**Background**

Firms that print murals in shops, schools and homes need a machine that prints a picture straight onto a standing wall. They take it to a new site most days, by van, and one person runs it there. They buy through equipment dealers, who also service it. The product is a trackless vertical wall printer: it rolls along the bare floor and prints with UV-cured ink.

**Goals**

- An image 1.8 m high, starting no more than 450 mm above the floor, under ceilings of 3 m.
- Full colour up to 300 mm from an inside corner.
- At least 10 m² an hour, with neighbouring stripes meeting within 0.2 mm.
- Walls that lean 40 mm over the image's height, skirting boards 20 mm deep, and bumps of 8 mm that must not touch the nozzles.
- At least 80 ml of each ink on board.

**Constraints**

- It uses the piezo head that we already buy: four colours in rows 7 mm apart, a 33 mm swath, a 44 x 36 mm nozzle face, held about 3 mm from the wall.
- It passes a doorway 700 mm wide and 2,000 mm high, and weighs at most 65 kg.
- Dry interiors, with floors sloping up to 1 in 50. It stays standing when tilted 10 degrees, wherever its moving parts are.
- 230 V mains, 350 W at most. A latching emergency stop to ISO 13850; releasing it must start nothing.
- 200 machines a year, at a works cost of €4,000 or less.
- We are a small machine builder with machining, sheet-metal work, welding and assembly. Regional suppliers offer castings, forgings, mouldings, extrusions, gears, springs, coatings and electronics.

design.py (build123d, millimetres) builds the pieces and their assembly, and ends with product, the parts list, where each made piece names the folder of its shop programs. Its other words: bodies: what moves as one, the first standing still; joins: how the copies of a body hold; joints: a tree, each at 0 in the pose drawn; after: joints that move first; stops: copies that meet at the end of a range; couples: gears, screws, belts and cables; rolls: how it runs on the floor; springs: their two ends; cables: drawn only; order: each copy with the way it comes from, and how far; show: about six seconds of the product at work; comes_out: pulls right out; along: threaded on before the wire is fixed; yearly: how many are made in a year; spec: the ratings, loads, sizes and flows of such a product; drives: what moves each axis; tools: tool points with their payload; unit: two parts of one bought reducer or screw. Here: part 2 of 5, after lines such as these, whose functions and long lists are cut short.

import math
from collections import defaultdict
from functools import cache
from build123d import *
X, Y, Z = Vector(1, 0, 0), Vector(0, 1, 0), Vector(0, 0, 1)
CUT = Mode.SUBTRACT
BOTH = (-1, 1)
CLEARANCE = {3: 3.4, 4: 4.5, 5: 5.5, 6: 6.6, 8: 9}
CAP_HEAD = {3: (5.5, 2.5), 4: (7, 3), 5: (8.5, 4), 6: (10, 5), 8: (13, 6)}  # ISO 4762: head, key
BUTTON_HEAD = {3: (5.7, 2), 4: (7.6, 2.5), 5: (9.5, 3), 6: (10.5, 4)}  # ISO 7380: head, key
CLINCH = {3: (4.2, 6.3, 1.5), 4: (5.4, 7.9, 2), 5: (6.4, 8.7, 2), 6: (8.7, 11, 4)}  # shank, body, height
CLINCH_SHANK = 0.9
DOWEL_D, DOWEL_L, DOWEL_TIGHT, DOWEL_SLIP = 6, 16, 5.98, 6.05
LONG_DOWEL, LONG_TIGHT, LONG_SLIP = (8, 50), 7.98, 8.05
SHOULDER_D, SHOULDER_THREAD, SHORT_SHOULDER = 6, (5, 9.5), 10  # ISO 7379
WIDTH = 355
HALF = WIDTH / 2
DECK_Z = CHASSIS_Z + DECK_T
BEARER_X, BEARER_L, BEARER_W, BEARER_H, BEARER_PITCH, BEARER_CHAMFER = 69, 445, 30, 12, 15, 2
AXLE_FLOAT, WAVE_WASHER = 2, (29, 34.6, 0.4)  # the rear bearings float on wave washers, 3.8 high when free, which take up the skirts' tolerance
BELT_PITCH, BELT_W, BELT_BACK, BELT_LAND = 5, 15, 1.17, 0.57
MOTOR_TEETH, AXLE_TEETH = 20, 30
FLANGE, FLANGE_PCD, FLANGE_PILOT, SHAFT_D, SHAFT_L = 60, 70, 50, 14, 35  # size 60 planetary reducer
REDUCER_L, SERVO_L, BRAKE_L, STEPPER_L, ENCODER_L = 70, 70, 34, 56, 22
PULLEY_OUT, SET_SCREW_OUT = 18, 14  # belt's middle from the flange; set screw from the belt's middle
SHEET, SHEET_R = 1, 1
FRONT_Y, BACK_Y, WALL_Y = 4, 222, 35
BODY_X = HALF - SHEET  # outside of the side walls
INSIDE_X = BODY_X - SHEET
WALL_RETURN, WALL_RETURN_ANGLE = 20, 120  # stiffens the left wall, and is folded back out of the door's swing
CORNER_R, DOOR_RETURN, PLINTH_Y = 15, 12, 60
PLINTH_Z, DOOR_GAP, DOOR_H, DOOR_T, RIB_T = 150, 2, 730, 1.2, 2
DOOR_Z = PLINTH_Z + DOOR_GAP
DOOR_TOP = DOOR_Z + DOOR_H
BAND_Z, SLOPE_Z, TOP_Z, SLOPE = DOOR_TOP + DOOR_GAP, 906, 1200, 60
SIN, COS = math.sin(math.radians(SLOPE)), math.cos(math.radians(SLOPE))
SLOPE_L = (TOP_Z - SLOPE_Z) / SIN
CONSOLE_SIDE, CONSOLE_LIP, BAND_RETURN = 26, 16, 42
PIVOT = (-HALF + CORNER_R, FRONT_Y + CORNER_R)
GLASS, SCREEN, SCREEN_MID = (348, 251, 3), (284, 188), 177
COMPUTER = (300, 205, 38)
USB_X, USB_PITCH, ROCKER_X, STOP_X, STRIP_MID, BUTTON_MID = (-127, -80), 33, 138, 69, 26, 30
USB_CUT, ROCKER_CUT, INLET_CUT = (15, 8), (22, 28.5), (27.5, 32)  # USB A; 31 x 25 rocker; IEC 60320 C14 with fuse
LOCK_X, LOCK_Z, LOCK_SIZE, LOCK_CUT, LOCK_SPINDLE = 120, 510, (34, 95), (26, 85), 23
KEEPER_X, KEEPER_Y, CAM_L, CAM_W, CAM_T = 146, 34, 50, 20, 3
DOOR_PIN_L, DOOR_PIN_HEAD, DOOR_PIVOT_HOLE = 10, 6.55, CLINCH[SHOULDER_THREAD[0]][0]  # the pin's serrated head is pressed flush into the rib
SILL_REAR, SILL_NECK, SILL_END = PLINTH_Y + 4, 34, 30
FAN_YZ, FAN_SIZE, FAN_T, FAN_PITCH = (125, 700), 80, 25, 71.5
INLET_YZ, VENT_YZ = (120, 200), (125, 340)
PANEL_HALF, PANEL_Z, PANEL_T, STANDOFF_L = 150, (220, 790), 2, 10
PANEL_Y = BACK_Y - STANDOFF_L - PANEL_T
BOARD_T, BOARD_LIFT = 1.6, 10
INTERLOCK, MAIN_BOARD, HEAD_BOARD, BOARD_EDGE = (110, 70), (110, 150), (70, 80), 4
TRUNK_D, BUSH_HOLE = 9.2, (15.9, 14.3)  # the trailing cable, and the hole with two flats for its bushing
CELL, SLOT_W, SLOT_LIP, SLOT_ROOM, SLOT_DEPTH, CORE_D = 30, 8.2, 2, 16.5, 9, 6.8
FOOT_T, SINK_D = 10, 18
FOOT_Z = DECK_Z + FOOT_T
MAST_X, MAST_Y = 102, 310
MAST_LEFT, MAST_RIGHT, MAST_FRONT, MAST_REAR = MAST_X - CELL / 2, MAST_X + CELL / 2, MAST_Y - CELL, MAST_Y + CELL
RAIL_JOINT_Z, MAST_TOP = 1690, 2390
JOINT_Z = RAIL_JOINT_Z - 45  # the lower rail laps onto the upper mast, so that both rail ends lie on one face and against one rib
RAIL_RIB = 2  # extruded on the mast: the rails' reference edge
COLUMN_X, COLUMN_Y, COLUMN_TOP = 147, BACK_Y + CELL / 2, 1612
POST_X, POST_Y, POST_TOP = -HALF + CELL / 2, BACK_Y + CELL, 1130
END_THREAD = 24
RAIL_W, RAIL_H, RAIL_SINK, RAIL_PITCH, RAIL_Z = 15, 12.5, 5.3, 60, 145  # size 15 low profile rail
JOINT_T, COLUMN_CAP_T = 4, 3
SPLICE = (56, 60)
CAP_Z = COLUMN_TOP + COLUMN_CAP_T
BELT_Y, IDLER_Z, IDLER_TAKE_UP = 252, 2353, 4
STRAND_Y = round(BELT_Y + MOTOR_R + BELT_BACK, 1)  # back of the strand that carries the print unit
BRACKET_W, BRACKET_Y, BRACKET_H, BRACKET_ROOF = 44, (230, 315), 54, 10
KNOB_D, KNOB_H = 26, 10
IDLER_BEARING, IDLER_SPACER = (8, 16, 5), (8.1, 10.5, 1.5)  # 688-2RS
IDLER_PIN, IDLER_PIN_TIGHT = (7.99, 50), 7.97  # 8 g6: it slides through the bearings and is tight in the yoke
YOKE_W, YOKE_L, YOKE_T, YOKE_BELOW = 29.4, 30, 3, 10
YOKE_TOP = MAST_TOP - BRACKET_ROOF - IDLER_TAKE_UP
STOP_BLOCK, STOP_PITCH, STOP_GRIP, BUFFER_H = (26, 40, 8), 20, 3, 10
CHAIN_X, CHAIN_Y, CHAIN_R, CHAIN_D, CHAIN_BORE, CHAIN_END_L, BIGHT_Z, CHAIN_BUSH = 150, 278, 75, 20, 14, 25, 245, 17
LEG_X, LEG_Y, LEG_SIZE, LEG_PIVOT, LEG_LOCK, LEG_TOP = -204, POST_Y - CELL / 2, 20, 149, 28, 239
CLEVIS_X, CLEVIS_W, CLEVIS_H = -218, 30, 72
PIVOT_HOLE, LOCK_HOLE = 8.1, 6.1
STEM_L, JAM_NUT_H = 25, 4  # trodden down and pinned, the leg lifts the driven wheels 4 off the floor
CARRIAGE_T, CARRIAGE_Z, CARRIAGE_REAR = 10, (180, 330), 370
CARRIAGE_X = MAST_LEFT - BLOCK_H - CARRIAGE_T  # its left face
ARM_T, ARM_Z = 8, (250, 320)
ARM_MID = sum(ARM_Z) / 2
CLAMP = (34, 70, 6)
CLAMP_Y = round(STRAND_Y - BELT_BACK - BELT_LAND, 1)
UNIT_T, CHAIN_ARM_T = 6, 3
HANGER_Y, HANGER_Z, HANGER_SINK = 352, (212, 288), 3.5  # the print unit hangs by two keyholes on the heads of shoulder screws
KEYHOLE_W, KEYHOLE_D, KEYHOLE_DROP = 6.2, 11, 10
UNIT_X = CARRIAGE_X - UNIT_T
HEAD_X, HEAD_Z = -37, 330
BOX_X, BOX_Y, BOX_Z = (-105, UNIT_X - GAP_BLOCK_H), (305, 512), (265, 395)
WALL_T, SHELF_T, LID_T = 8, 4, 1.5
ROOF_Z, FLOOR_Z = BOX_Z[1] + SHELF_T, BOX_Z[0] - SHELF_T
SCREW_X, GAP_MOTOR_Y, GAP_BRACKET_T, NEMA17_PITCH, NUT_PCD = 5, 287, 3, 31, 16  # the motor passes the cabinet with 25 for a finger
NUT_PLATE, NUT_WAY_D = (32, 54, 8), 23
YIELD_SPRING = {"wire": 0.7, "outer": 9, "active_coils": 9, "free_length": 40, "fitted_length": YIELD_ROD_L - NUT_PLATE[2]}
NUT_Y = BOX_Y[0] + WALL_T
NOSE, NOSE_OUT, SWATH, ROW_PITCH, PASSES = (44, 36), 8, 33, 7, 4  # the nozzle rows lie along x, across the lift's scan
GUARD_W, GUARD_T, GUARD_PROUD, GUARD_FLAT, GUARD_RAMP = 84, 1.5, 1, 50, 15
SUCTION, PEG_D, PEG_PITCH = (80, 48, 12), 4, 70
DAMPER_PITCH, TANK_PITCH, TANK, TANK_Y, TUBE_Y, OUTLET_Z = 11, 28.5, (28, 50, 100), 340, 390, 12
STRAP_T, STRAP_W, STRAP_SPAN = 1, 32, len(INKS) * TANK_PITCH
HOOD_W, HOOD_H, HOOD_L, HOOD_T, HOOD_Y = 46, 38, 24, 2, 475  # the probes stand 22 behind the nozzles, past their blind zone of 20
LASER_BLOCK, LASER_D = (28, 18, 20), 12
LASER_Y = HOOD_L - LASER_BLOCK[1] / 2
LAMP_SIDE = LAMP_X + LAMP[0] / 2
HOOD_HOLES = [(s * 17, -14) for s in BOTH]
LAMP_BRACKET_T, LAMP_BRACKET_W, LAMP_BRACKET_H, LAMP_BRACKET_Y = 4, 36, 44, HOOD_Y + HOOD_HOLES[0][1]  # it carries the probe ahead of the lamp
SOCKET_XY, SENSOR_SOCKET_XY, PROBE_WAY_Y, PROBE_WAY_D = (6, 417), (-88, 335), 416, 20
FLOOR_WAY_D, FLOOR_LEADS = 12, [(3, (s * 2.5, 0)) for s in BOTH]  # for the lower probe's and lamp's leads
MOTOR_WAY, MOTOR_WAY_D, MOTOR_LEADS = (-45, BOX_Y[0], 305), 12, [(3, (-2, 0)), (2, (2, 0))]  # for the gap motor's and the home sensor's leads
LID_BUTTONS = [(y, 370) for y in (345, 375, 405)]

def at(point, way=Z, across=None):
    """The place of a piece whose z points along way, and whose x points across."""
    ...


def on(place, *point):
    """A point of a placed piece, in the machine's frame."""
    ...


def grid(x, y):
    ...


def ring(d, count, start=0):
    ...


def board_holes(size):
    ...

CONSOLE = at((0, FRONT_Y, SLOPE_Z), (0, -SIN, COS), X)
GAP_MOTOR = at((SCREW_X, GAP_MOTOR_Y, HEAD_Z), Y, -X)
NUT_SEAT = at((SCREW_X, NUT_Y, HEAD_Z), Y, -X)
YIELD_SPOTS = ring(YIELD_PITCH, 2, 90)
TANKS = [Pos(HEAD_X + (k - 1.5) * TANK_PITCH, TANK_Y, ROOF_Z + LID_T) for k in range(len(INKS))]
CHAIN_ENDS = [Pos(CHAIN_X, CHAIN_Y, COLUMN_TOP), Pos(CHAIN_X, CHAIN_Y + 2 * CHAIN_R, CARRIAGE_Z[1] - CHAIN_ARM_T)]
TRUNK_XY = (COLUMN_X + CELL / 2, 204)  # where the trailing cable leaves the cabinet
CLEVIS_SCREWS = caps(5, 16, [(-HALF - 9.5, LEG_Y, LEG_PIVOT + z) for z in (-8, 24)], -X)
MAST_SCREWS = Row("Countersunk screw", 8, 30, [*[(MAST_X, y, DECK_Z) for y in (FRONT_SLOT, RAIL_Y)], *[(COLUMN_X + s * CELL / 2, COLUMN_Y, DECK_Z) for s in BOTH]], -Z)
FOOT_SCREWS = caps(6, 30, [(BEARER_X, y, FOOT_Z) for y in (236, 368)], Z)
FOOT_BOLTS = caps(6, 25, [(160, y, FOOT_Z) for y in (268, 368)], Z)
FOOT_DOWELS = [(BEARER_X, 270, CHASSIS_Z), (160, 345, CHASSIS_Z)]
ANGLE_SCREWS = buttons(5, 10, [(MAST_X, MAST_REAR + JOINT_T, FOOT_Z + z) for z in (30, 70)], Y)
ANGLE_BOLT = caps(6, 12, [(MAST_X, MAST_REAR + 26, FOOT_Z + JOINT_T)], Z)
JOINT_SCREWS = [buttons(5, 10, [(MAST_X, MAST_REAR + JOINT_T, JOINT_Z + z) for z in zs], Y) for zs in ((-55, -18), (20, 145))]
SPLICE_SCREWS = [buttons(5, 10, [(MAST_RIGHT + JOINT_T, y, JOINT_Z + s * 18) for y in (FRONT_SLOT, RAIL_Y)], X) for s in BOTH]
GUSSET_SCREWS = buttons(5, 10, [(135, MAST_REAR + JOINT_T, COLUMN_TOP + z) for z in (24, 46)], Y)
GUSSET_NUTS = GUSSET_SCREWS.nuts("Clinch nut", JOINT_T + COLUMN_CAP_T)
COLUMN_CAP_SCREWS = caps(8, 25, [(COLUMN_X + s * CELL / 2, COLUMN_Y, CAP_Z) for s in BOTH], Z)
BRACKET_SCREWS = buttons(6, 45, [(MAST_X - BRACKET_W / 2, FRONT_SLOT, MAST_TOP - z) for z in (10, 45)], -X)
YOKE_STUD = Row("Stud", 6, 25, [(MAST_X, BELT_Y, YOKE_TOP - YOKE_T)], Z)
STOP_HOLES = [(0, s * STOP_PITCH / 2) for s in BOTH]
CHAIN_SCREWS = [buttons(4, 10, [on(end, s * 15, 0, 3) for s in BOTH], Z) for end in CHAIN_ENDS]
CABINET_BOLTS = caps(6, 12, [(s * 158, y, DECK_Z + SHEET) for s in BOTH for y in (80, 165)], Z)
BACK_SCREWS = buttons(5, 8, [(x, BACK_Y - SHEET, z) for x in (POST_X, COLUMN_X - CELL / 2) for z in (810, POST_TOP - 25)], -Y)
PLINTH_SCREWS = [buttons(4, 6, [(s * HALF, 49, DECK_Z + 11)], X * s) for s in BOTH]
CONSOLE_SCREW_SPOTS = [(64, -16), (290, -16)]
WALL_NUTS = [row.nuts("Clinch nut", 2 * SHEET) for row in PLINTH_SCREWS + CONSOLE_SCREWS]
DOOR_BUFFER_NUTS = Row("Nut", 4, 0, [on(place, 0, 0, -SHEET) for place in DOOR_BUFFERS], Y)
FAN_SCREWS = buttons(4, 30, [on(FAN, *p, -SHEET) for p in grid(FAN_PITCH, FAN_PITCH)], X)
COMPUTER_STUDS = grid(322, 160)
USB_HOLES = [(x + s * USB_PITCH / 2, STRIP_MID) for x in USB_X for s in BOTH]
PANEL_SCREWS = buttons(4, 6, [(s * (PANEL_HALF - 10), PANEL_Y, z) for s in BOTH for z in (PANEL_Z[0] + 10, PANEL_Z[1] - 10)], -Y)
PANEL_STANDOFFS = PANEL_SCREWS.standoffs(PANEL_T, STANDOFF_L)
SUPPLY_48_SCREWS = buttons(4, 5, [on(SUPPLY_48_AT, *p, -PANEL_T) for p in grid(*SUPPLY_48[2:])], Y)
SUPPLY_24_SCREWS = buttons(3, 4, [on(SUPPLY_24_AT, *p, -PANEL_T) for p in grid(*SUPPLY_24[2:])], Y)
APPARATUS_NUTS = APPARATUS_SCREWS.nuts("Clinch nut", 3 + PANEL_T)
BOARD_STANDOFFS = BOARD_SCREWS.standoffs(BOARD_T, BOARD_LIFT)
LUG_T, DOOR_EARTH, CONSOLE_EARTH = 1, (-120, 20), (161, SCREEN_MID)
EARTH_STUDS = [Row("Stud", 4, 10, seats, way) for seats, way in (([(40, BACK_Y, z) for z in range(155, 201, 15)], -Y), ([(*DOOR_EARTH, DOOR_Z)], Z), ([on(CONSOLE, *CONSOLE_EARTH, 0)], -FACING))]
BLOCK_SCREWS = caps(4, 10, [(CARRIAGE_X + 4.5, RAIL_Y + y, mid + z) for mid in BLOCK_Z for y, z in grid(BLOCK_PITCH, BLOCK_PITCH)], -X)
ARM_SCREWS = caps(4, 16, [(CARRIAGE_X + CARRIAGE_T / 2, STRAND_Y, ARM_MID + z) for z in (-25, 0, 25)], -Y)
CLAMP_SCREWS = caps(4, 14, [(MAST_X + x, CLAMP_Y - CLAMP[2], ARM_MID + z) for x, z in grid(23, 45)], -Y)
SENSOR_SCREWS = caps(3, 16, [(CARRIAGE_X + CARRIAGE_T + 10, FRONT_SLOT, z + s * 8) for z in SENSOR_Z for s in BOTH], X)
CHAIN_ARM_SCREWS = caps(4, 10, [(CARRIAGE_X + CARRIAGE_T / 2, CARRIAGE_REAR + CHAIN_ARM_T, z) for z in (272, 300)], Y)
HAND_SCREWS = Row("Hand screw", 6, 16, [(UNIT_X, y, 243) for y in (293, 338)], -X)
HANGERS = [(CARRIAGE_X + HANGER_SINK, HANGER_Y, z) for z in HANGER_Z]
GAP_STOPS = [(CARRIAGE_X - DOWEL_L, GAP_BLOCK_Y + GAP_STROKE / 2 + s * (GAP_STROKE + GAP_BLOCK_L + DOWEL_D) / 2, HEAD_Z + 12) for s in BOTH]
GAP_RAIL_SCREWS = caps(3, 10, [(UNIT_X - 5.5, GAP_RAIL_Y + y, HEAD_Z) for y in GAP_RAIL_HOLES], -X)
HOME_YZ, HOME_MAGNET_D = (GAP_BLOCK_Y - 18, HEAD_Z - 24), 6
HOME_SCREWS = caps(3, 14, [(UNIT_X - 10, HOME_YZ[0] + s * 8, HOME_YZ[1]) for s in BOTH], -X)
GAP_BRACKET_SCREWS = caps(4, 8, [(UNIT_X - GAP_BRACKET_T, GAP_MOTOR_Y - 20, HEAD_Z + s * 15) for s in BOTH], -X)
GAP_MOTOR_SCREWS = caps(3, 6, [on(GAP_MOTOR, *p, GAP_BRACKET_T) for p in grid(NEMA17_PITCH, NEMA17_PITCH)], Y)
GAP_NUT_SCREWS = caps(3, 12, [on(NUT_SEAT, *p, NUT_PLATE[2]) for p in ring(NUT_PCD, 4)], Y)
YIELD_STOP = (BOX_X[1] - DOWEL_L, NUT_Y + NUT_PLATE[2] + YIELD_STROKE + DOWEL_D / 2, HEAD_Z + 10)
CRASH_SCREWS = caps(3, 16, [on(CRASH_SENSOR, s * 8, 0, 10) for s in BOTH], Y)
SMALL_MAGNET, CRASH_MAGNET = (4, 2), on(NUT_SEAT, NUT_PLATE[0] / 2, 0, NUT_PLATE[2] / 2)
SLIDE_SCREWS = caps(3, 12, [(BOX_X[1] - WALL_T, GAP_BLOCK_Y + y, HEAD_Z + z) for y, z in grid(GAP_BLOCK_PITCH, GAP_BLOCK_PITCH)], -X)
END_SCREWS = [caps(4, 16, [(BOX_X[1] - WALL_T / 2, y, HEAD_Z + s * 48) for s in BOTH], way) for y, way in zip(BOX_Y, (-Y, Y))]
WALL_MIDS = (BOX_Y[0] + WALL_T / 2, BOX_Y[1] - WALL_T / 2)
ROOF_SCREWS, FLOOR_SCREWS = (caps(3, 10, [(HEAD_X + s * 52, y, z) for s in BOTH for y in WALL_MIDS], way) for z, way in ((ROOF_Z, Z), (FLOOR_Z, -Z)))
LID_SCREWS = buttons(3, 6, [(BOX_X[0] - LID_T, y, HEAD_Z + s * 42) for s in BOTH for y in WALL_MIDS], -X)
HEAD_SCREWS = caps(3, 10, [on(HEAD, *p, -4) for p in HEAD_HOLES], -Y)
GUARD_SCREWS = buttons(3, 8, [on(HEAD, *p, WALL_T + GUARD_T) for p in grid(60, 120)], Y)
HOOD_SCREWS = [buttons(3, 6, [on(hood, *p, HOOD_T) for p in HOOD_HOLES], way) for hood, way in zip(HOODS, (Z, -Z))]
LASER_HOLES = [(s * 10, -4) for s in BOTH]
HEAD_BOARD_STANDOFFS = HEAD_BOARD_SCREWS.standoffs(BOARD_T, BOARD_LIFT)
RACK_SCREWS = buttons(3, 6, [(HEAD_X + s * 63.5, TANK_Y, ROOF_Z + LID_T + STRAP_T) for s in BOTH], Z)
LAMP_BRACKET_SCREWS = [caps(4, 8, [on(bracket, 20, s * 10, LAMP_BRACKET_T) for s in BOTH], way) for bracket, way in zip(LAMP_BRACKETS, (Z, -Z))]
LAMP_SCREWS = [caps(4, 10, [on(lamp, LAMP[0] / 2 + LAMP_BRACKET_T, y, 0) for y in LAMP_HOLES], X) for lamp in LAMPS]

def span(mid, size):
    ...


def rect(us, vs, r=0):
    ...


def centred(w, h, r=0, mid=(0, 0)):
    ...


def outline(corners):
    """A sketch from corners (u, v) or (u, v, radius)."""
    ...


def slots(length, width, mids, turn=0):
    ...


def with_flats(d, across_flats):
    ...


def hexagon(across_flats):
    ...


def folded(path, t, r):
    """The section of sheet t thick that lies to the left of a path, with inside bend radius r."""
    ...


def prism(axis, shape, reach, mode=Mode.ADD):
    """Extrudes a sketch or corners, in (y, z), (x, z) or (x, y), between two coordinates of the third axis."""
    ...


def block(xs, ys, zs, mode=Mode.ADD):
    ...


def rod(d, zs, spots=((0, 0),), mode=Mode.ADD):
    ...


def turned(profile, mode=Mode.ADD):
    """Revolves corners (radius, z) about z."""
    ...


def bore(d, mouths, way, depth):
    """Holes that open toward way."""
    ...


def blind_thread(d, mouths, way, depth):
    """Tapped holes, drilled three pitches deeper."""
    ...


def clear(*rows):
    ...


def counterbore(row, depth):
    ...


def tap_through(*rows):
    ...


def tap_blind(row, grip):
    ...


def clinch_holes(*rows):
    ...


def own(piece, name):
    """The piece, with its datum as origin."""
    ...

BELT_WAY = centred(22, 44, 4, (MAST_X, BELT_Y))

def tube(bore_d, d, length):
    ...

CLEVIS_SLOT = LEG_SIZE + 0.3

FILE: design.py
def make_clevis():
    with BuildPart() as p:  # the slot's floor stops the leg, up and down
        prism("y", rect((CLEVIS_X, -HALF), span(LEG_PIVOT, CLEVIS_H), 2), span(LEG_Y, CLEVIS_W))
        block((CLEVIS_X, LEG_X + CLEVIS_SLOT / 2), span(LEG_Y, CLEVIS_SLOT), span(LEG_PIVOT, CLEVIS_H), CUT)
        bore(PIVOT_HOLE, [(LEG_X, BACK_Y, LEG_PIVOT)], -Y, CLEVIS_W)
        bore(LOCK_HOLE, [(LEG_X, BACK_Y, LEG_PIVOT + s * LEG_LOCK) for s in BOTH], -Y, CLEVIS_W)
        counterbore(CLEVIS_SCREWS, 8)
    return own(p, "Clevis")


def make_transport_leg():
    size = span(0, LEG_SIZE)
    with BuildPart() as p:
        block(size, size, (0, LEG_TOP - LEG_PIVOT))
        Cylinder(LEG_SIZE / 2, LEG_SIZE, rotation=(90, 0, 0))
        bore(PIVOT_HOLE, [(0, size[0], 0)], -Y, LEG_SIZE)
        bore(LOCK_HOLE, [(0, size[0], LEG_LOCK)], -Y, LEG_SIZE)
        blind_thread(8, [(0, 0, LEG_TOP - LEG_PIVOT)], Z, STEM_L)
    return p.part


# ---------------------------------------------------------------- mast

@cache
def profile_section(ribbed=False):
    """The 30 x 60 profile, long side along y."""
    room, taper = SLOT_ROOM / 2, 3.7
    half = [(1, SLOT_W / 2), (-SLOT_LIP, SLOT_W / 2), (-SLOT_LIP, room), (taper - SLOT_DEPTH, room), (-SLOT_DEPTH, room - taper)]
    slot = outline(half + [(u, -v) for u, v in half[::-1]])
    quarter = [(13, 5), (9.5, 5), (5, 9.2)]
    void = outline(quarter + [(-u, v) for u, v in quarter[::-1]] + [(-u, -v) for u, v in quarter] + [(u, -v) for u, v in quarter[::-1]])
    with BuildSketch() as section:
        RectangleRounded(CELL, 2 * CELL, 2)
        with Locations(*[Pos(0, s * CELL / 2) * Rot(0, 0, turn) * Pos(CELL / 2, 0) for s in BOTH for turn in (0, s * 90, 180)]):
            add(slot, mode=CUT)
        add(void, mode=CUT)
        with Locations((0, -CELL / 2), (0, CELL / 2)):
            Circle(CORE_D / 2, mode=CUT)
        if ribbed:
            with Locations((-(CELL + RAIL_RIB) / 2, (CELL - RAIL_W - RAIL_RIB) / 2)):
                Rectangle(RAIL_RIB, RAIL_RIB)
    return section.sketch


def cores(z):
    return [Vector(0, s * CELL / 2, z) for s in BOTH]


def profile(length, *tapped_ends, ribbed=False):
    extrude(profile_section(ribbed), amount=length)
    for z, way in tapped_ends:
        bore(8, cores(z), way, END_THREAD)


def make_lower_mast():
    with BuildPart() as p:
        profile(JOINT_Z - FOOT_Z, (0, -Z), ribbed=True)
        bore(LONG_TIGHT, cores(JOINT_Z - FOOT_Z), Z, LONG_DOWEL[1] / 2)
    return p.part


def make_upper_mast():
    with BuildPart() as p:
        profile(MAST_TOP - JOINT_Z, ribbed=True)
        bore(LONG_SLIP, cores(0), -Z, LONG_DOWEL[1] / 2 + 2)
        bore(CLEARANCE[BRACKET_SCREWS.d], [seat - Vector(MAST_X, MAST_Y, JOINT_Z) for seat in BRACKET_SCREWS.seats], -X, BRACKET_W)
    return p.part


def make_column():
    with BuildPart() as p:
        profile(COLUMN_TOP - FOOT_Z, (0, -Z), (COLUMN_TOP - FOOT_Z, Z))
    return p.part


def make_post():
    with BuildPart() as p:
        profile(POST_TOP - DECK_Z, (0, -Z))
    return p.part


def make_mast_foot():
    with BuildPart() as p:
        prism("z", rect((BEARER_X - BEARER_W / 2, COLUMN_X + CELL), (BACK_Y, 380), 3), (DECK_Z, FOOT_Z))
        prism("z", BELT_WAY, (DECK_Z, FOOT_Z), CUT)
        with Locations(*[at(seat, -Z) for seat in MAST_SCREWS.seats]):
            CounterSinkHole(CLEARANCE[8] / 2, SINK_D / 2, FOOT_T, 90)
        clear(FOOT_SCREWS, FOOT_BOLTS)
        tap_through(ANGLE_BOLT)
        bore(DOWEL_TIGHT, FOOT_DOWELS, -Z, DOWEL_L)
    return own(p, "Mast foot")


def make_foot_bracket():
    with BuildPart() as p:
        prism("x", folded([(MAST_REAR, FOOT_Z + 82), (MAST_REAR, FOOT_Z), (MAST_REAR + 38, FOOT_Z)], JOINT_T, JOINT_T), span(MAST_X, CELL))
        clear(ANGLE_SCREWS, ANGLE_BOLT)
    return own(p, "Foot bracket")


def make_joint_plate():
    edge = [(MAST_LEFT, -115, 2), (MAST_RIGHT, -115, 2), (146, -70, 10), (146, -5, 15), (171, 30, 20), (150, 78, 60), (141, 120, 3), (MAST_LEFT, 120, 2)]
    with BuildPart() as p:
        prism("y", [(x, RAIL_JOINT_Z + z, r) for x, z, r in edge], (MAST_REAR, MAST_REAR + JOINT_T))
        clear(*JOINT_SCREWS, GUSSET_SCREWS)
        bore(6.6, [(158, MAST_REAR, RAIL_JOINT_Z + 32)], -Y, JOINT_T)
    return own(p, "Joint plate")


def make_splice_plate():
    with BuildPart() as p:  # holds the mast's joint shut against the print unit's overhang
        prism("x", centred(*SPLICE, 3, (MAST_Y, JOINT_Z)), (MAST_RIGHT, MAST_RIGHT + JOINT_T))
        clear(*SPLICE_SCREWS)
    return own(p, "Splice plate")


def make_stop_block():
    w, length, t = STOP_BLOCK
    with BuildPart() as p:  # ends the lift's stroke
        prism("z", centred(w, length, 1), (0, t))
        with Locations(*[(*spot, t) for spot in STOP_HOLES]):
            CounterBoreHole(CLEARANCE[5] / 2, (CAP_HEAD[5][0] + 1) / 2, t - STOP_GRIP)
    return p.part


def make_column_cap():
    t, left, right, front = COLUMN_CAP_T, 123, COLUMN_X + CELL, BACK_Y + 2
    neck, tab_top, gusset_top = (112, 139), COLUMN_TOP + 61, COLUMN_TOP + 56
    with BuildPart() as p:
        prism("x", folded([(front + 2 * t, COLUMN_TOP), (MAST_REAR, COLUMN_TOP), (MAST_REAR, gusset_top)], t, t), (left, right))
        prism("y", [(right, CAP_Z + 14), (right, gusset_top), (152, gusset_top)], (MAST_REAR - t, MAST_REAR), CUT)
        prism("x", folded([(front, tab_top - 10), (front, COLUMN_TOP), (COLUMN_Y + 10, COLUMN_TOP)], t, t), neck)
        prism("y", [(neck[0], CAP_Z + t), (neck[1], CAP_Z + t), (neck[1], tab_top, 8), (neck[0], tab_top, 8)], (front, front + t))
        prism("y", rect((105, left), (CAP_Z + 14, tab_top - 6), 2), (front, front + t))
        bore(3.4, [(118, front, CAP_Z + 11)], -Y, t)  # kept clear of the bend
        bore(4.5, [(118, front, tab_top - 7), (128, front, tab_top - 21)], -Y, t)
        rod(CHAIN_BUSH + 0.3, (COLUMN_TOP, CAP_Z), [(CHAIN_X, CHAIN_Y)], CUT)
        clear(COLUMN_CAP_SCREWS, CHAIN_SCREWS[0])
        clinch_holes(GUSSET_NUTS)
    return own(p, "Column cap")


BRACKET_FORK, IDLER_SLOT = CELL + 0.3, 8.1
IDLER_SLOT_L = 2 * (IDLER_Z + IDLER_TAKE_UP - MAST_TOP + BRACKET_H) + IDLER_SLOT


def bracket_blank():
    with BuildPart() as p:
        prism("x", rect(BRACKET_Y, (MAST_TOP - BRACKET_H, MAST_TOP), 3), span(MAST_X, BRACKET_W))
    return p


def make_top_bracket():
    (front, rear), low, roof = BRACKET_Y, MAST_TOP - BRACKET_H, MAST_TOP - BRACKET_ROOF
    with BuildPart() as p:
        add(bracket_blank().part)
        prism("x", [(front, low), (rear, low), (rear, MAST_TOP), (MAST_FRONT, MAST_TOP), (MAST_FRONT, roof), (front, roof)], span(MAST_X, BRACKET_FORK), CUT)
        prism("x", slots(IDLER_SLOT_L, IDLER_SLOT, [(BELT_Y, low)], 90), span(MAST_X, BRACKET_W), CUT)  # open below, so that the idler drops out with the belt
        bore(CLEARANCE[YOKE_STUD.d], [(MAST_X, BELT_Y, MAST_TOP)], Z, BRACKET_ROOF)
        bore(CLEARANCE[BRACKET_SCREWS.d], BRACKET_SCREWS.seats, -X, BRACKET_W / 2)
        tap_through(BRACKET_SCREWS)
    return own(p, "Top bracket")


def make_idler_yoke():
    (left, right), low = span(MAST_X, YOKE_W), IDLER_Z - YOKE_BELOW
    with BuildPart() as p:  # the knob draws it up to tension the belt
        prism("y", folded([(right, low), (right, YOKE_TOP), (left, YOKE_TOP), (left, low)], YOKE_T, YOKE_T), span(BELT_Y, YOKE_L))
        bore(IDLER_PIN_TIGHT, [(right, BELT_Y, IDLER_Z)], X, YOKE_W)
        bore(YOKE_STUD.d, YOKE_STUD.seats, -Z, YOKE_T)
    return own(p, "Idler yoke")


# ---------------------------------------------------------------- cabinet

def make_cabinet_body():
    knee = SHEET + SHEET_R
    top, low = TOP_Z - SHEET, DECK_Z + knee + 1
    under_slope = lambda z: FRONT_Y + (z - SLOPE_Z) * COS / SIN + 4 / SIN
    doorway, fold = (DOOR_Z + 5, DOOR_TOP - 5), math.radians(WALL_RETURN_ANGLE)
    return_tip = (-BODY_X + WALL_RETURN * math.sin(fold), WALL_Y - WALL_RETURN * math.cos(fold))
    with BuildPart() as p:
        prism("z", folded([(BODY_X, WALL_Y + 4), (BODY_X, BACK_Y), (-BODY_X, BACK_Y), (-BODY_X, WALL_Y + 4)], SHEET, SHEET_R), (low, top - knee - 1))
        for s in BOTH:  # the roof laps over the side walls
            block((s * INSIDE_X, s * BODY_X), (PLINTH_Y, BACK_Y - knee - 1), (SLOPE_Z, top - SHEET - 0.2))
        prism("x", [(under_slope(SLOPE_Z), SLOPE_Z), (under_slope(TOP_Z), TOP_Z), (0, TOP_Z)], (-HALF, HALF), CUT)
        # the lock's cam closes behind this return and draws the door onto its buffers
        prism("z", folded([(KEEPER_X, KEEPER_Y), (BODY_X, KEEPER_Y), (BODY_X, PLINTH_Y)], SHEET, SHEET_R), doorway)
        prism("z", folded([(-BODY_X, PLINTH_Y), (-BODY_X, WALL_Y), return_tip], SHEET, SHEET_R), doorway)
        prism("x", folded([(BACK_Y, top - 10), (BACK_Y, top), (under_slope(TOP_Z), top)], SHEET, SHEET_R), span(0, 2 * (BODY_X - knee - 1)))
        block((-BODY_X, BODY_X), (under_slope(TOP_Z), BACK_Y - knee - 1), (top - SHEET, top))
        foot = [(BODY_X - 30, DECK_Z), (BODY_X, DECK_Z), (BODY_X, DECK_Z + 10)]
        for path in (foot, [(-x, z) for x, z in foot[::-1]]):
            prism("y", folded(path, SHEET, SHEET_R), (PLINTH_Y + 4, BACK_Y - 30))
        clear(CABINET_BOLTS, BACK_SCREWS, FAN_SCREWS)
        clinch_holes(*WALL_NUTS)
        bore(4, EARTH_STUDS[0].seats, Y, SHEET)
        bore(7.1, PANEL_STANDOFFS.seats, Y, SHEET)
        bore(CLEARANCE[4], DOOR_BUFFER_NUTS.seats, Y, SHEET)
        prism("z", Pos(TRUNK_XY) * with_flats(*BUSH_HOLE), (top - SHEET, top), CUT)
        # mains inlet, air inlet and fan grille in the right wall
        wall = (INSIDE_X, BODY_X)
        prism("x", centred(*INLET_CUT, mid=INLET_YZ), wall, CUT)
        prism("x", slots(90, 4, [(VENT_YZ[0], VENT_YZ[1] + 8 * k) for k in range(-5, 6)]), wall, CUT)
        for z in range(-32, 33, 8):
            prism("x", slots(round(2 * math.sqrt(38**2 - z**2)), 4, [(FAN_YZ[0], FAN_YZ[1] + z)]), wall, CUT)
    return own(p, "Cabinet body")


def front_section(rear, t):
    return folded([(-HALF, rear), (-HALF, FRONT_Y), (HALF, FRONT_Y), (HALF, rear)], t, CORNER_R - t)


def make_plinth():
    with BuildPart() as p:
        prism("z", front_section(PLINTH_Y, SHEET), (DECK_Z, PLINTH_Z))
        clear(*PLINTH_SCREWS)
    return own(p, "Plinth")


def make_door():
    with BuildPart() as p:
        prism("z", front_section(PIVOT[1] + DOOR_RETURN, DOOR_T), (DOOR_Z, DOOR_TOP))
        prism("y", slots(LOCK_CUT[1], LOCK_CUT[0], [(LOCK_X, LOCK_Z)], 90), (FRONT_Y, FRONT_Y + DOOR_T), CUT)
    return own(p, "Door")


def make_door_rib():
    r, side, front, rear = CORNER_R - DOOR_T, HALF - DOOR_T, FRONT_Y + DOOR_T, PIVOT[1] + DOOR_RETURN
    with BuildPart() as p:  # closes each end of the door and carries its pivot
        prism("z", [(-side, front, r), (side, front, r), (side, rear), (-side, rear)], (0, RIB_T))
        rod(DOOR_PIVOT_HOLE, (0, RIB_T), [PIVOT], CUT)
        rod(4, (0, RIB_T), [DOOR_EARTH], CUT)
    return p.part


def make_sill():
    r, front = CORNER_R - 2 * SHEET, FRONT_Y + 2 * SHEET
    with BuildPart() as p:  # ties the side walls below and above the door
        prism("z", [(-INSIDE_X, front, r), (INSIDE_X, front, r), (INSIDE_X, SILL_REAR), (-INSIDE_X, SILL_REAR)], (0, RIB_T))
        prism("z", centred(2 * (INSIDE_X - SILL_END), 2 * (SILL_REAR - SILL_NECK), 15, (0, SILL_REAR)), (0, RIB_T), CUT)
        rod(DOOR_PIVOT_HOLE, (0, RIB_T), [PIVOT], CUT)
    return p.part


def make_console():
    knee, face = SHEET + SHEET_R, (-SHEET, 0)
    level = lambda back, down: (back * COS - down * SIN, -back * SIN - down * COS)  # from the slope's lower edge
    with BuildPart() as p:
        with BuildPart(mode=Mode.PRIVATE) as band:  # its corners are rolled like the door's
            prism("z", front_section(FRONT_Y + BAND_RETURN, SHEET), (BAND_Z, SLOPE_Z - 1.5))
        add(CONSOLE.inverse() * band.part)
        prism("x", folded([(10, 0), (0, 0), level(0, 10)], SHEET, SHEET_R), span(0, WIDTH - 2 * (CORNER_R + knee)))
        prism("x", folded([(SLOPE_L + CONSOLE_LIP * COS, -CONSOLE_LIP * SIN), (SLOPE_L, 0), (1, 0)], SHEET, SHEET_R), span(0, WIDTH - 2 * knee - 1))
        prism("y", folded([(HALF, -4), (HALF, 0), (-HALF, 0), (-HALF, -4)], SHEET, SHEET_R), (1, SLOPE_L - 3))
        side = [(1, -knee - 1), (SLOPE_L - 3, -knee - 1), (SLOPE_L + 12, -CONSOLE_SIDE), (36, -CONSOLE_SIDE), level(BAND_RETURN, 1), (1, -4)]
        for s in BOTH:
            prism("x", side, (s * HALF, s * BODY_X))
        bore(CLEARANCE[4], [(HALF, *spot) for spot in CONSOLE_SCREW_SPOTS], X, WIDTH)
        prism("z", centred(COMPUTER[0] + 1, COMPUTER[1] + 1, 2, (0, SCREEN_MID)), face, CUT)
        rod(CLEARANCE[4], face, [(x, SCREEN_MID + y) for x, y in COMPUTER_STUDS], CUT)
        for x in USB_X:
            prism("z", centred(*USB_CUT, mid=(x, STRIP_MID)), face, CUT)
        rod(CLEARANCE[3], face, USB_HOLES, CUT)
        rod(19.2, face, [(0, BUTTON_MID)], CUT)
        rod(22.3, face, [(STOP_X, BUTTON_MID)], CUT)
        rod(4, face, [CONSOLE_EARTH], CUT)
        prism("z", centred(*ROCKER_CUT, mid=(ROCKER_X, STRIP_MID)), face, CUT)
    return p.part


def make_electrical_plate():
    with BuildPart() as p:
        prism("y", rect((-PANEL_HALF, PANEL_HALF), PANEL_Z, 4), (PANEL_Y, PANEL_Y + PANEL_T))
        clear(PANEL_SCREWS, SUPPLY_48_SCREWS, SUPPLY_24_SCREWS)
        clinch_holes(APPARATUS_NUTS)
        bore(4.2, BOARD_STANDOFFS.seats, Y, PANEL_T)
    return own(p, "Electrical plate")


# Terminals of the interlock board: reference and place
INTERLOCK_PORTS = {name: (f"J{k + 1}", (k % 5 - 2) * 18, 26 if k < 5 else -26) for k, name in enumerate(("fan", "main", "supply", "computer", "lamp", "stop", "coil", "start", "release", "brake"))}


def make_interlock_board():
    with BuildPart() as p:
        prism("z", centred(*INTERLOCK), (0, BOARD_T))
        rod(3.2, (0, BOARD_T), board_holes(INTERLOCK), CUT)
    return p.part


# ---------------------------------------------------------------- carriage and print unit

def make_carriage_plate():
    with BuildPart() as p:
        prism("x", rect((STRAND_Y + ARM_T, CARRIAGE_REAR), CARRIAGE_Z, 2), (CARRIAGE_X, CARRIAGE_X + CARRIAGE_T))
        counterbore(BLOCK_SCREWS, 5)
        tap_through(HAND_SCREWS, SENSOR_SCREWS)
        tap_blind(ARM_SCREWS, ARM_T)
        tap_blind(CHAIN_ARM_SCREWS, CHAIN_ARM_T)
        bore(SHOULDER_THREAD[0], HANGERS, -X, CARRIAGE_T)
        bore(SHOULDER_D + 0.1, HANGERS, X, HANGER_SINK)
    return own(p, "Carriage plate")


def make_belt_arm():
    with BuildPart() as p:
        prism("y", rect((CARRIAGE_X + 0.5, MAST_X + CLAMP[0] / 2), ARM_Z, 2), (STRAND_Y, STRAND_Y + ARM_T))
        clear(ARM_SCREWS)
        tap_through(CLAMP_SCREWS)
    return own(p, "Belt arm")


CLAMP_GROOVES, GROOVE = [BELT_PITCH * (k + 0.5) for k in range(-6, 6)], (3.2, 2.2)  # six HTD 5M teeth of each end of the belt


def make_belt_clamp():
    with BuildPart() as p:
        prism("y", centred(*CLAMP[:2], 2, (MAST_X, ARM_MID)), (CLAMP_Y - CLAMP[2], CLAMP_Y))
        for z in CLAMP_GROOVES:
            block(span(MAST_X, CLAMP[0]), (CLAMP_Y - GROOVE[1], CLAMP_Y), span(ARM_MID + z, GROOVE[0]), CUT)
        clear(CLAMP_SCREWS)
    return own(p, "Belt clamp")


def make_chain_arm():
    t, top, xs = CHAIN_ARM_T, CARRIAGE_Z[1], span(CHAIN_X, 46)
    with BuildPart() as p:
        prism("x", folded([(CHAIN_Y + 2 * CHAIN_R + 14, top), (CARRIAGE_REAR, top), (CARRIAGE_REAR, top - 30)], t, t), xs)
        prism("y", [(CARRIAGE_X, 263, 2), (xs[1], 285, 2), (xs[1], 309), (CARRIAGE_X, 309, 2)], (CARRIAGE_REAR, CARRIAGE_REAR + t))
        bore(CHAIN_BUSH + 0.3, [on(CHAIN_ENDS[1], 0, 0, t)], Z, t)
        clear(CHAIN_ARM_SCREWS, CHAIN_SCREWS[1])
    return own(p, "Chain arm")


def make_unit_plate():
    with BuildPart() as p:
        prism("x", [(280, 188, 5), (365, 188, 5), (503, 312, 5), (503, 356, 5), (255, 356, 5), (255, 300, 5)], (UNIT_X, CARRIAGE_X))
        clear(HAND_SCREWS)
        tap_through(GAP_RAIL_SCREWS, GAP_BRACKET_SCREWS, HOME_SCREWS)
        tops = [z + SHOULDER_D / 2 for z in HANGER_Z]
        prism("x", slots(KEYHOLE_DROP + KEYHOLE_W, KEYHOLE_W, [(HANGER_Y, top - (KEYHOLE_DROP + KEYHOLE_W) / 2) for top in tops], 90), (UNIT_X, CARRIAGE_X), CUT)
        bore(KEYHOLE_D, [(UNIT_X, HANGER_Y, z - KEYHOLE_DROP) for z in HANGER_Z], -X, UNIT_T)
        bore(DOWEL_TIGHT, GAP_STOPS, -X, DOWEL_L)
    return own(p, "Unit plate")


def make_gap_bracket():
    t = GAP_BRACKET_T
    with BuildPart() as p:  # NEMA 17 face
        prism("z", folded([(UNIT_X, GAP_MOTOR_Y - 30), (UNIT_X, GAP_MOTOR_Y + t), (SCREW_X - 23, GAP_MOTOR_Y + t)], t, t), span(HEAD_Z, 46))
        bore(22.3, [GAP_MOTOR.position], -Y, t)
        clear(GAP_BRACKET_SCREWS, GAP_MOTOR_SCREWS)
    return own(p, "Gap bracket")


def make_slide_plate():
    xs = (BOX_X[1] - WALL_T, BOX_X[1])
    with BuildPart() as p:
        block(xs, (BOX_Y[0] + WALL_T, BOX_Y[1] - WALL_T), BOX_Z)
        clear(SLIDE_SCREWS)
        bore(HOME_MAGNET_D + 0.1, [(xs[1], *HOME_YZ)], X, WALL_T)
        bore(DOWEL_TIGHT, [YIELD_STOP], -X, DOWEL_L)
        for row in END_SCREWS:
            tap_blind(row, WALL_T)
    return own(p, "Slide plate")


def end_wall(ys):
    block(BOX_X, ys, BOX_Z)
    clear(*END_SCREWS)
    tap_blind(ROOF_SCREWS, SHELF_T)
    tap_blind(FLOOR_SCREWS, SHELF_T)
    tap_blind(LID_SCREWS, LID_T)

def make_back_plate():
    with BuildPart() as p:
        end_wall(span(WALL_MIDS[0], WALL_T))
        bore(NUT_WAY_D, [NUT_SEAT.position], Y, WALL_T)
        bore(SHOULDER_THREAD[0], [on(NUT_SEAT, *spot, 0) for spot in YIELD_SPOTS], Y, WALL_T)
        bore(MOTOR_WAY_D, [MOTOR_WAY], -Y, WALL_T)
        tap_through(CRASH_SCREWS)
    return own(p, "Back plate")


def make_nut_plate():
    w, h, t = NUT_PLATE
    with BuildPart() as p:  # carries the gap nut, and slides on two shoulder screws
        prism("y", centred(w, h, 2, (SCREW_X, HEAD_Z)), (NUT_Y, NUT_Y + t))
        bore(10.5, [NUT_SEAT.position], -Y, t)
        bore(SHOULDER_D + 0.2, [on(NUT_SEAT, *spot, 0) for spot in YIELD_SPOTS], -Y, t)
        bore(SMALL_MAGNET[0] - 0.1, [CRASH_MAGNET], -X, SMALL_MAGNET[1])
        clear(GAP_NUT_SCREWS)
    return own(p, "Nut plate")


def make_yield_spring():
    return tube(YIELD_SPRING["outer"] - 2 * YIELD_SPRING["wire"], YIELD_SPRING["outer"], YIELD_SPRING["fitted_length"])


def make_head_plate():
    with BuildPart() as p:
        end_wall(span(WALL_MIDS[1], WALL_T))
        prism("y", centred(NOSE[0] + 0.4, NOSE[1] + 0.4, 4, (HEAD_X, HEAD_Z)), BOX_Y, CUT)
        tap_through(HEAD_SCREWS, GUARD_SCREWS)
    return own(p, "Head plate")


def make_nozzle_guard():
    y, rise = BOX_Y[1], NOSE_OUT + GUARD_PROUD - GUARD_T
    with BuildPart() as p:  # a bump in the wall meets a ramp, above or below, and pushes the sprung head box back
        half = [(y, BOX_Z[1] - HEAD_Z), (y, GUARD_FLAT / 2 + rise / math.tan(math.radians(GUARD_RAMP))), (y + rise, GUARD_FLAT / 2)]
        prism("x", folded([(u, HEAD_Z + v) for u, v in half] + [(u, HEAD_Z - v) for u, v in half[::-1]], GUARD_T, 1.5 * GUARD_T), span(HEAD_X, GUARD_W))
        prism("y", centred(NOSE[0] + 1.5, NOSE[1] + 1.5, 4, (HEAD_X, HEAD_Z)), (y, y + 2 * NOSE_OUT), CUT)
        bore(PEG_D + 0.3, [(x, y, HEAD_Z) for x in span(HEAD_X, PEG_PITCH)], -Y, 2 * NOSE_OUT)  # they locate the suction cap
        clear(GUARD_SCREWS)
    return own(p, "Nozzle guard")


def make_box_roof():
    zs = (BOX_Z[1], ROOF_Z)
    with BuildPart() as p:
        prism("z", rect(BOX_X, BOX_Y, 1), zs)
        prism("z", slots(104, 12, [(HEAD_X, TUBE_Y)]), zs, CUT)
        rod(20.3, zs, [SOCKET_XY], CUT)
        rod(PROBE_WAY_D, zs, [(HEAD_X, PROBE_WAY_Y)], CUT)
        clear(ROOF_SCREWS)
        tap_through(LAMP_BRACKET_SCREWS[0], RACK_SCREWS)
    return own(p, "Box roof")


def make_box_floor():
    zs = (FLOOR_Z, BOX_Z[0])
    with BuildPart() as p:
        prism("z", rect(BOX_X, BOX_Y, 1), zs)
        rod(FLOOR_WAY_D, zs, [(HEAD_X, PROBE_WAY_Y)], CUT)
        rod(12.3, zs, [SENSOR_SOCKET_XY], CUT)
        clear(FLOOR_SCREWS)
        tap_through(LAMP_BRACKET_SCREWS[1])
        bore(4.2, HEAD_BOARD_STANDOFFS.seats, -Z, SHELF_T)
    return own(p, "Box floor")


def make_box_lid():
    xs = (BOX_X[0] - LID_T, BOX_X[0])
    with BuildPart() as p:
        prism("x", rect(BOX_Y, (FLOOR_Z, ROOF_Z), 2), xs)
        prism("x", slots(40, 4, [(y, 305) for y in range(335, 416, 10)], 90), xs, CUT)
        bore(12.2, [(xs[0], y, z) for y, z in LID_BUTTONS], -X, LID_T)
        clear(LID_SCREWS)
    return own(p, "Box lid")


def make_tank_rack():
    (front, rear), top = span(TANK_Y, TANK[1] + 0.6 + 2 * LID_T), ROOF_Z + 42
    xs = [tank.position.X for tank in TANKS]
    with BuildPart() as p:
        prism("x", folded([(front, top), (front, ROOF_Z), (rear, ROOF_Z), (rear, top)], LID_T, LID_T), BOX_X)
        prism("y", slots(2 * (top - ROOF_Z - LID_T - OUTLET_Z) + 10, 8.4, [(x, top) for x in xs], 90), (TANK_Y, rear), CUT)  # the outlets locate the tanks
        prism("y", slots(24, 8, [(x, ROOF_Z + 23) for x in xs], 90), (front, TANK_Y), CUT)  # to read the level
        clear(RACK_SCREWS)
    return own(p, "Tank rack")


def make_tank_strap():
    (left, right), low = span(HEAD_X, STRAP_SPAN), ROOF_Z + LID_T
    top = low + TANK[2]
    with BuildPart() as p:  # holds the tanks down by their shoulders, and closes the rack's ends
        prism("y", folded([(BOX_X[0], low), (left, low), (left, top), (right, top), (right, low), (BOX_X[1], low)], STRAP_T, STRAP_T), span(TANK_Y, STRAP_W))
        bore(21, [on(tank, 0, 0, TANK[2]) for tank in TANKS], -Z, STRAP_T)
        clear(RACK_SCREWS)
    return own(p, "Tank strap")


def make_probe_hood():
    t, w = HOOD_T, HOOD_W / 2
    with BuildPart() as p:
        prism("x", folded([(HOOD_L, HOOD_H), (0, HOOD_H), (0, 10)], t, t), span(0, HOOD_W - 4 * t - 2))
        prism("z", folded([(-w, HOOD_L), (-w, 0), (w, 0), (w, HOOD_L)], t, t), (2 * t + 3, HOOD_H - 2 * t - 1))
        prism("x", folded([(-21, 0), (t, 0), (t, 10)], t, t), span(0, HOOD_W - 4 * t - 2))
        prism("z", rect((-w, w), (-21, -6), 2), (0, t))
        bore(18.3, [(0, 0, HOOD_H / 2)], -Y, t)  # M18 x 1 probe
        rod(CLEARANCE[3], (0, t), HOOD_HOLES, CUT)
        rod(CLEARANCE[3], (HOOD_H - t, HOOD_H), [(x, LASER_Y + y) for x, y in LASER_HOLES], CUT)
    return p.part


def make_laser_block():
    w, length, h = LASER_BLOCK
    with BuildPart() as p:
        block(span(0, w), span(0, length), (0, h))
        bore(LASER_D + 0.1, [(0, length / 2, h / 2)], Y, length)
        bore(3, [(w / 2, 4, h / 2)], X, w / 2)
        blind_thread(3, [(*spot, 0) for spot in LASER_HOLES], -Z, 7)
    return p.part


def make_lamp_bracket():
    t, x = LAMP_BRACKET_T, LAMP_SIDE
    top = ROOF_Z + LAMP_BRACKET_H - t
    with BuildPart() as p:
        prism("y", folded([(HEAD_X - HOOD_W / 2 - 2, top), (x, top), (x, ROOF_Z), (x + 32, ROOF_Z)], t, t), span(LAMP_BRACKET_Y, LAMP_BRACKET_W))
        clear(LAMP_BRACKET_SCREWS[0], LAMP_SCREWS[0])
        tap_through(HOOD_SCREWS[0])
    return own(p, "Lamp bracket")


# ---------------------------------------------------------------- standard parts

def shank(d, length):
    return [(d / 2, 0), (d / 2, 0.4 - length), (d / 2 - 0.4, -length), (0, -length)]


def make_cap_screw(d, length):
    head, key = CAP_HEAD[d]
    with BuildPart() as p:
        turned([(0, d), (head / 2 - 0.3, d), (head / 2, d - 0.3), (head / 2, 0), *shank(d, length)])
        prism("z", hexagon(key), (0.45 * d, d), CUT)
    return p.part


def make_button_screw(d, length):
    (head, key), h = BUTTON_HEAD[d], 0.55 * d
    with BuildPart() as p:
        turned([(0, h), (0.42 * d, h), (0.42 * head, 0.6 * h), (head / 2, 0.15 * h), (head / 2, 0), *shank(d, length)])
        prism("z", hexagon(key), (0.3 * h, h), CUT)
    return p.part


def make_countersunk_screw(d, length):
    with BuildPart() as p:
        turned([(0, 0), (1.12 * d, 0), (d / 2, -0.62 * d), *shank(d, length)[1:]])
        prism("z", hexagon(5), (-3.5, 0), CUT)
    return p.part


def make_set_screw(d, length):
    with BuildPart() as p:
        turned([(0, 0), *shank(d, length)])
        prism("z", hexagon(d / 2), (-2, 0), CUT)
    return p.part


def make_hand_screw(d, length):
    with BuildPart() as p:
        turned([(0, 18), (12.5, 18, 2), (12.5, 9), (6, 7), (6, 0), *shank(d, length)])
        rod(7, (7, 18), ring(28, 6), CUT)
    return p.part


def make_shoulder_screw(d, length, thread, thread_l):
    with BuildPart() as p:  # ISO 7379; the shoulder ends at z = 0
        turned([(0, length + 0.7 * d), (0.82 * d, length + 0.7 * d), (0.82 * d, length), (d / 2 - 0.02, length), (d / 2 - 0.02, 0), *shank(thread, thread_l)])
        prism("z", hexagon(d / 2), (length + 1.5, length + d), CUT)
    return p.part


def make_nut(d, across_flats=7, h=3.2):
    with BuildPart() as p:
        prism("z", hexagon(across_flats), (0, h))
        rod(d, (0, h), mode=CUT)
    return p.part


def make_lock_nut():
    with BuildPart() as p:
        add(make_nut(6, 10, 5.2))
        turned([(3, 5.2), (4.7, 5.2), (4, 7), (3, 7)])
    return p.part


def make_clinch_nut(d):
    neck, body, h = CLINCH[d]
    with BuildPart() as p:
        turned([(d / 2, -CLINCH_SHANK), (neck / 2, -CLINCH_SHANK), (neck / 2, 0), (body / 2, 0), (body / 2, h), (d / 2, h)])
    return p.part


def make_standoff(d, length):
    return tube(d, {3: 4.2, 4: 7.1}[d], length)


def make_stud(d, length):
    with BuildPart() as p:
        turned([(0, 0), *[(r, -z) for r, z in shank(d, length)]])
    return p.part


def make_slot_nut(d):
    half, ball = [(3.9, 1.2), (3.9, 0), (6.75, 0), (6.75, -3.3), (4.35, -5.7)], 3.5
    with BuildPart() as p:
        prism("x", half + [(-u, v) for u, v in half[::-1]], (-5, 10))
        with Locations((7, 0, SLOT_LIP - SLOT_DEPTH + ball / 2)):
            Sphere(ball / 2)  # sprung against the slot's floor: the nut stays where it is put
        rod(d, (-6, 2), mode=CUT)
    return p.part


def make_dowel(d, length):
    r, lead = d / 2, d / 10
    with BuildPart() as p:
        turned([(0, 0), (r - lead, 0), (r, lead), (r, length - lead), (r - lead, length), (0, length)])
    return p.part


def make_door_pin():
    r = SHOULDER_D / 2
    with BuildPart() as p:
        turned([(0, 0), (DOOR_PIN_HEAD / 2, 0), (DOOR_PIN_HEAD / 2, -RIB_T), (r, -RIB_T), (r, 3 - DOOR_PIN_L), (r - 1, -DOOR_PIN_L), (0, -DOOR_PIN_L)])
    return p.part


def make_wave_washer():
    bore_d, d, t = WAVE_WASHER
    wave = (AXLE_FLOAT - t) / 2
    edges = [Edge.make_spline([(x, y, wave * (1 + math.cos(3 * math.atan2(y, x)))) for x, y in ring(size, 36)], periodic=True) for size in (bore_d, d)]
    with BuildPart() as p:
        extrude(Face.make_surface_from_curves(*edges), amount=t, dir=Z)
    return p.part


def make_knob():
    with BuildPart() as p:
        turned(rect((YOKE_STUD.d / 2, KNOB_D / 2), (0, KNOB_H)))
        chamfer(p.edges().filter_by(GeomType.CIRCLE).group_by(SortBy.RADIUS)[-1], 1)
        rod(1.6, (0, KNOB_H), ring(KNOB_D, 24), CUT)
    return p.part


def make_key(width, length):
    with BuildPart() as p:
        prism("z", slots(length, width, [(0, 0)]), (0, width))
        chamfer(p.faces().filter_by(Axis.Z).edges(), 0.3)
    return p.part


def make_bearing_ring(size, inner):
    d, outside, w = size
    mid = (d + 0.32 * (outside - d)) / 2
    seat, edge, back = (d / 2, 0.3, mid) if inner else (outside / 2, -0.3, mid + 0.05)
    track = [(back, 0.7 * w), (back - w / 10, 0.6 * w), (back - w / 10, 0.4 * w), (back, 0.3 * w)]
    with BuildPart() as p:
        turned([(back, 0), (seat + edge, 0), (seat, 0.3), (seat, w - 0.3), (seat + edge, w), (back, w), *track])
    return p.part


def make_grommet(hole, t, bores):
    r = hole / 2
    with BuildPart() as p:
        turned([(0, 2), (r + 2.5, 2), (r + 2.5, 0), (r, 0), (r, -t), (r + 1.5, -t), (r, -t - 2), (0, -t - 2)])
        for d, spot in bores:
            rod(d, (-t - 2, 2), [spot], CUT)
    return p.part


def make_cable_bushing():
    r, flats = BUSH_HOLE[0] / 2, BUSH_HOLE[1]
    with BuildPart() as p:
        turned([(0, 0), (r - 0.1, 0), (r - 0.1, -SHEET - 0.1), (r + 0.5, -SHEET - 0.1), (r - 0.9, -12), (0, -12)])
        block(span(0, 4 * r), span(0, flats - 0.2), (-12, 0), Mode.INTERSECT)
        prism("z", with_flats(2 * r + 3, flats + 2.4), (0, 8))
        rod(TRUNK_D, (-12, 8), mode=CUT)
        block(span(0, 4 * r), span(0, 0.3), (-12, 0), CUT)
    return p.part


# ---------------------------------------------------------------- bought drive parts

def toothed_rim(teeth):
    r = teeth * BELT_PITCH / (2 * math.pi) - BELT_LAND
    rod(2 * r, (-8.5, 8.5))
    with BuildSketch() as grooves:
        with PolarLocations(r, teeth):
            SlotOverall(4.3, 3.1)
    prism("z", grooves.sketch, (-8.5, 8.5), CUT)
    for s in BOTH:
        rod(round(2 * r + 5), (s * 8.5, s * 10))


def make_pulley(teeth, bore_d, hub, key_w, key_top):
    with BuildPart() as p:
        toothed_rim(teeth)
        rod(hub, (10, 18))
        rod(bore_d, (-10, 18), mode=CUT)
        block((0, key_top + 0.3), span(0, key_w), (-10, 18), CUT)
        bore(4, [(hub / 2, 0, SET_SCREW_OUT)], X, hub / 2)
    return p.part


def make_idler():
    with BuildPart() as p:
        toothed_rim(MOTOR_TEETH)
        rod(14, (-10, 10), mode=CUT)
        for s in BOTH:
            rod(IDLER_BEARING[1] - 0.01, (s * 5, s * 10), mode=CUT)
    return p.part


def make_belt(r1, r2, centres):
    lean = math.asin((r1 - r2) / centres)
    with BuildPart() as p:
        for grow, mode in ((BELT_BACK, Mode.ADD), (-BELT_LAND, CUT)):
            (ax, ay), (bx, by) = (((r + grow) * math.sin(lean) + x, (r + grow) * math.cos(lean)) for r, x in ((r1, 0), (r2, centres)))
            with BuildSketch():
                with BuildLine():
                    Line((ax, ay), (bx, by))
                    ThreePointArc((bx, by), (centres + r2 + grow, 0), (bx, -by))
                    Line((bx, -by), (ax, -ay))
                    ThreePointArc((ax, -ay), (-r1 - grow, 0), (ax, ay))
                make_face()
            extrude(amount=BELT_W / 2, both=True, mode=mode)
    return p.part


def make_reducer():
    with BuildPart() as p:
        for zs in ((-10, 0), (-REDUCER_L, 20 - REDUCER_L)):
            prism("z", centred(FLANGE, FLANGE, 4), zs)
        rod(FLANGE - 1, (-REDUCER_L, 0))
        rod(FLANGE_PILOT, (0, 3))
        rod(17.1, (-REDUCER_L, 3), mode=CUT)
        rod(40.1, (-40, -14.95), mode=CUT)
        rod(5, (-10, 0), ring(FLANGE_PCD, 4, 45), CUT)
    return p.part


def make_reducer_shaft():
    with BuildPart() as p:  # planet carrier, output shaft and its key
        turned([(0, -39), (20, -39), (20, -15), (8.5, -15), (8.5, 4), (SHAFT_D / 2 - 0.01, 4), (SHAFT_D / 2 - 0.01, SHAFT_L), (0, SHAFT_L)])
        block((0, 9), span(0, 5), (10, SHAFT_L))
        rod(8.2, (-39, -24.5), mode=CUT)  # room for the sun
    return p.part


def make_motor(size, length):
    with BuildPart() as p:  # z = 0 is its flange
        prism("z", centred(size, size, 7), (-length, 0))
        rod(8.1, (-length, 0), mode=CUT)
        rod(31, (10 - length, -10), mode=CUT)
        block((-8, 8), (-size / 2 - 12, -size / 2), (4 - length, 22 - length))  # power plug
    return p.part


def make_rotor(length, tail):
    with BuildPart() as p:
        rod(8, (-length - tail, REDUCER_L - 25))
        rod(30, (10.5 - length, -10.5))
    return p.part


def make_motor_end(length, depth):
    """A brake or an encoder on the motor's tail, with its plug."""
    with BuildPart() as p:
        prism("z", centred(56, 56, 10), (-length, 0))
        rod(8.4, (-depth, 0), mode=CUT)
        block((-6, 6), (-38, -28), span(-length / 2, 12))
    return p.part


def rail_section(h, play=0):
    w = RAIL_W / 2 + play
    half = [(w, -play), (w, 0.45 * h), (w - 1.6, 0.58 * h), (w - 1.6, 0.68 * h), (w, 0.8 * h), (w, h + play)]
    return half + [(-u, v) for u, v in half[::-1]]


def make_rail(xs, holes, h=RAIL_H, screw=4, sink=RAIL_SINK):
    with BuildPart() as p:
        prism("x", rail_section(h), xs)
        with Locations(*[(x, 0, h) for x in holes if xs[0] < x < xs[1]]):
            CounterBoreHole(screw / 2 + 0.25, CAP_HEAD[screw][0] / 2 + 0.25, sink)
    return p.part


def make_guide_block(length, w, h, rail_h, pitch, screw):
    with BuildPart() as p:
        block(span(0, length - 16), span(0, w), (4.3, h))
        block(span(0, length), span(0, w - 1), (4.3, h - 1))  # end caps with wipers
        prism("x", rail_section(rail_h, 0.05), span(0, length), CUT)
        rod(screw, (h - 1.5 * screw, h), grid(pitch, pitch), CUT)
    return p.part


def make_gap_motor():
    with BuildPart() as p:
        prism("z", centred(42.3, 42.3, 5), (-40, 0))
        rod(22, (0, 2))
        rod(8.1, (-36, 2), mode=CUT)
        rod(23, (-31.05, -7.95), mode=CUT)
        rod(3, (-4.5, 0), grid(NEMA17_PITCH, NEMA17_PITCH), CUT)
        block((-8, 8), (-27, -21), (-39, -31))
    return p.part


def make_gap_screw():
    with BuildPart() as p:
        rod(8, (-35, 150))
        rod(22, (-31, -8))
    return p.part


def make_gap_nut():
    with BuildPart() as p:
        turned([(4.05, -5), (5.1, -5), (5.1, -3.5), (11, -3.5), (11, 0), (5.1, 0), (5.1, 10), (4.05, 10)])
        rod(3, (-3.5, 0), ring(NUT_PCD, 4), CUT)
    return p.part


def make_pot_magnet(d, h):
    with BuildPart() as p:
        turned([(2.2, 0), (d / 2, 0), (d / 2, h, 1), (4.3, h), (4.3, 3), (2.2, 3)])
    return p.part


def make_limit_sensor():
    with BuildPart() as p:
        prism("z", centred(26, 12, 1.5), (0, 10))
        rod(3.3, (0, 10), [(-8, 0), (8, 0)], CUT)
    return p.part


def make_chain_end():
    with BuildPart() as p:
        prism("z", centred(40, CHAIN_D + 4, 3), (-8, 0))
        prism("z", centred(CHAIN_D + 4, CHAIN_D + 4, 2), (-CHAIN_END_L, 0))
        rod(CHAIN_BUSH, (0, 4))
        rod(CHAIN_BORE, (-CHAIN_END_L, 4), mode=CUT)
        rod(4, (-8, 0), [(-15, 0), (15, 0)], CUT)
    return p.part


def make_chain_bight():
    """The links that hang in the energy chain's bend."""
    with BuildPart() as p:
        with BuildSketch(Plane.XZ):
            with Locations((CHAIN_R, 0)):
                Rectangle(CHAIN_D, CHAIN_D)
                Rectangle(CHAIN_BORE, CHAIN_BORE, mode=CUT)
        revolve(axis=Axis.Z, revolution_arc=180)
        with PolarLocations(CHAIN_R, 8, 11.25, 180):
            Box(CHAIN_D + 4, 9, 10, mode=CUT)
    return p.part


def make_slot_cover(length):
    half = [(4.5, 0.5), (4.5, 0), (4, 0), (4, -SLOT_LIP), (4.5, -SLOT_LIP), (3.8, -4), (3.3, -4), (3.3, -0.4)]
    with BuildPart() as p:
        prism("z", [(u, -v) for u, v in half] + [(-u, -v) for u, v in half[::-1]], (0, length))
    return p.part
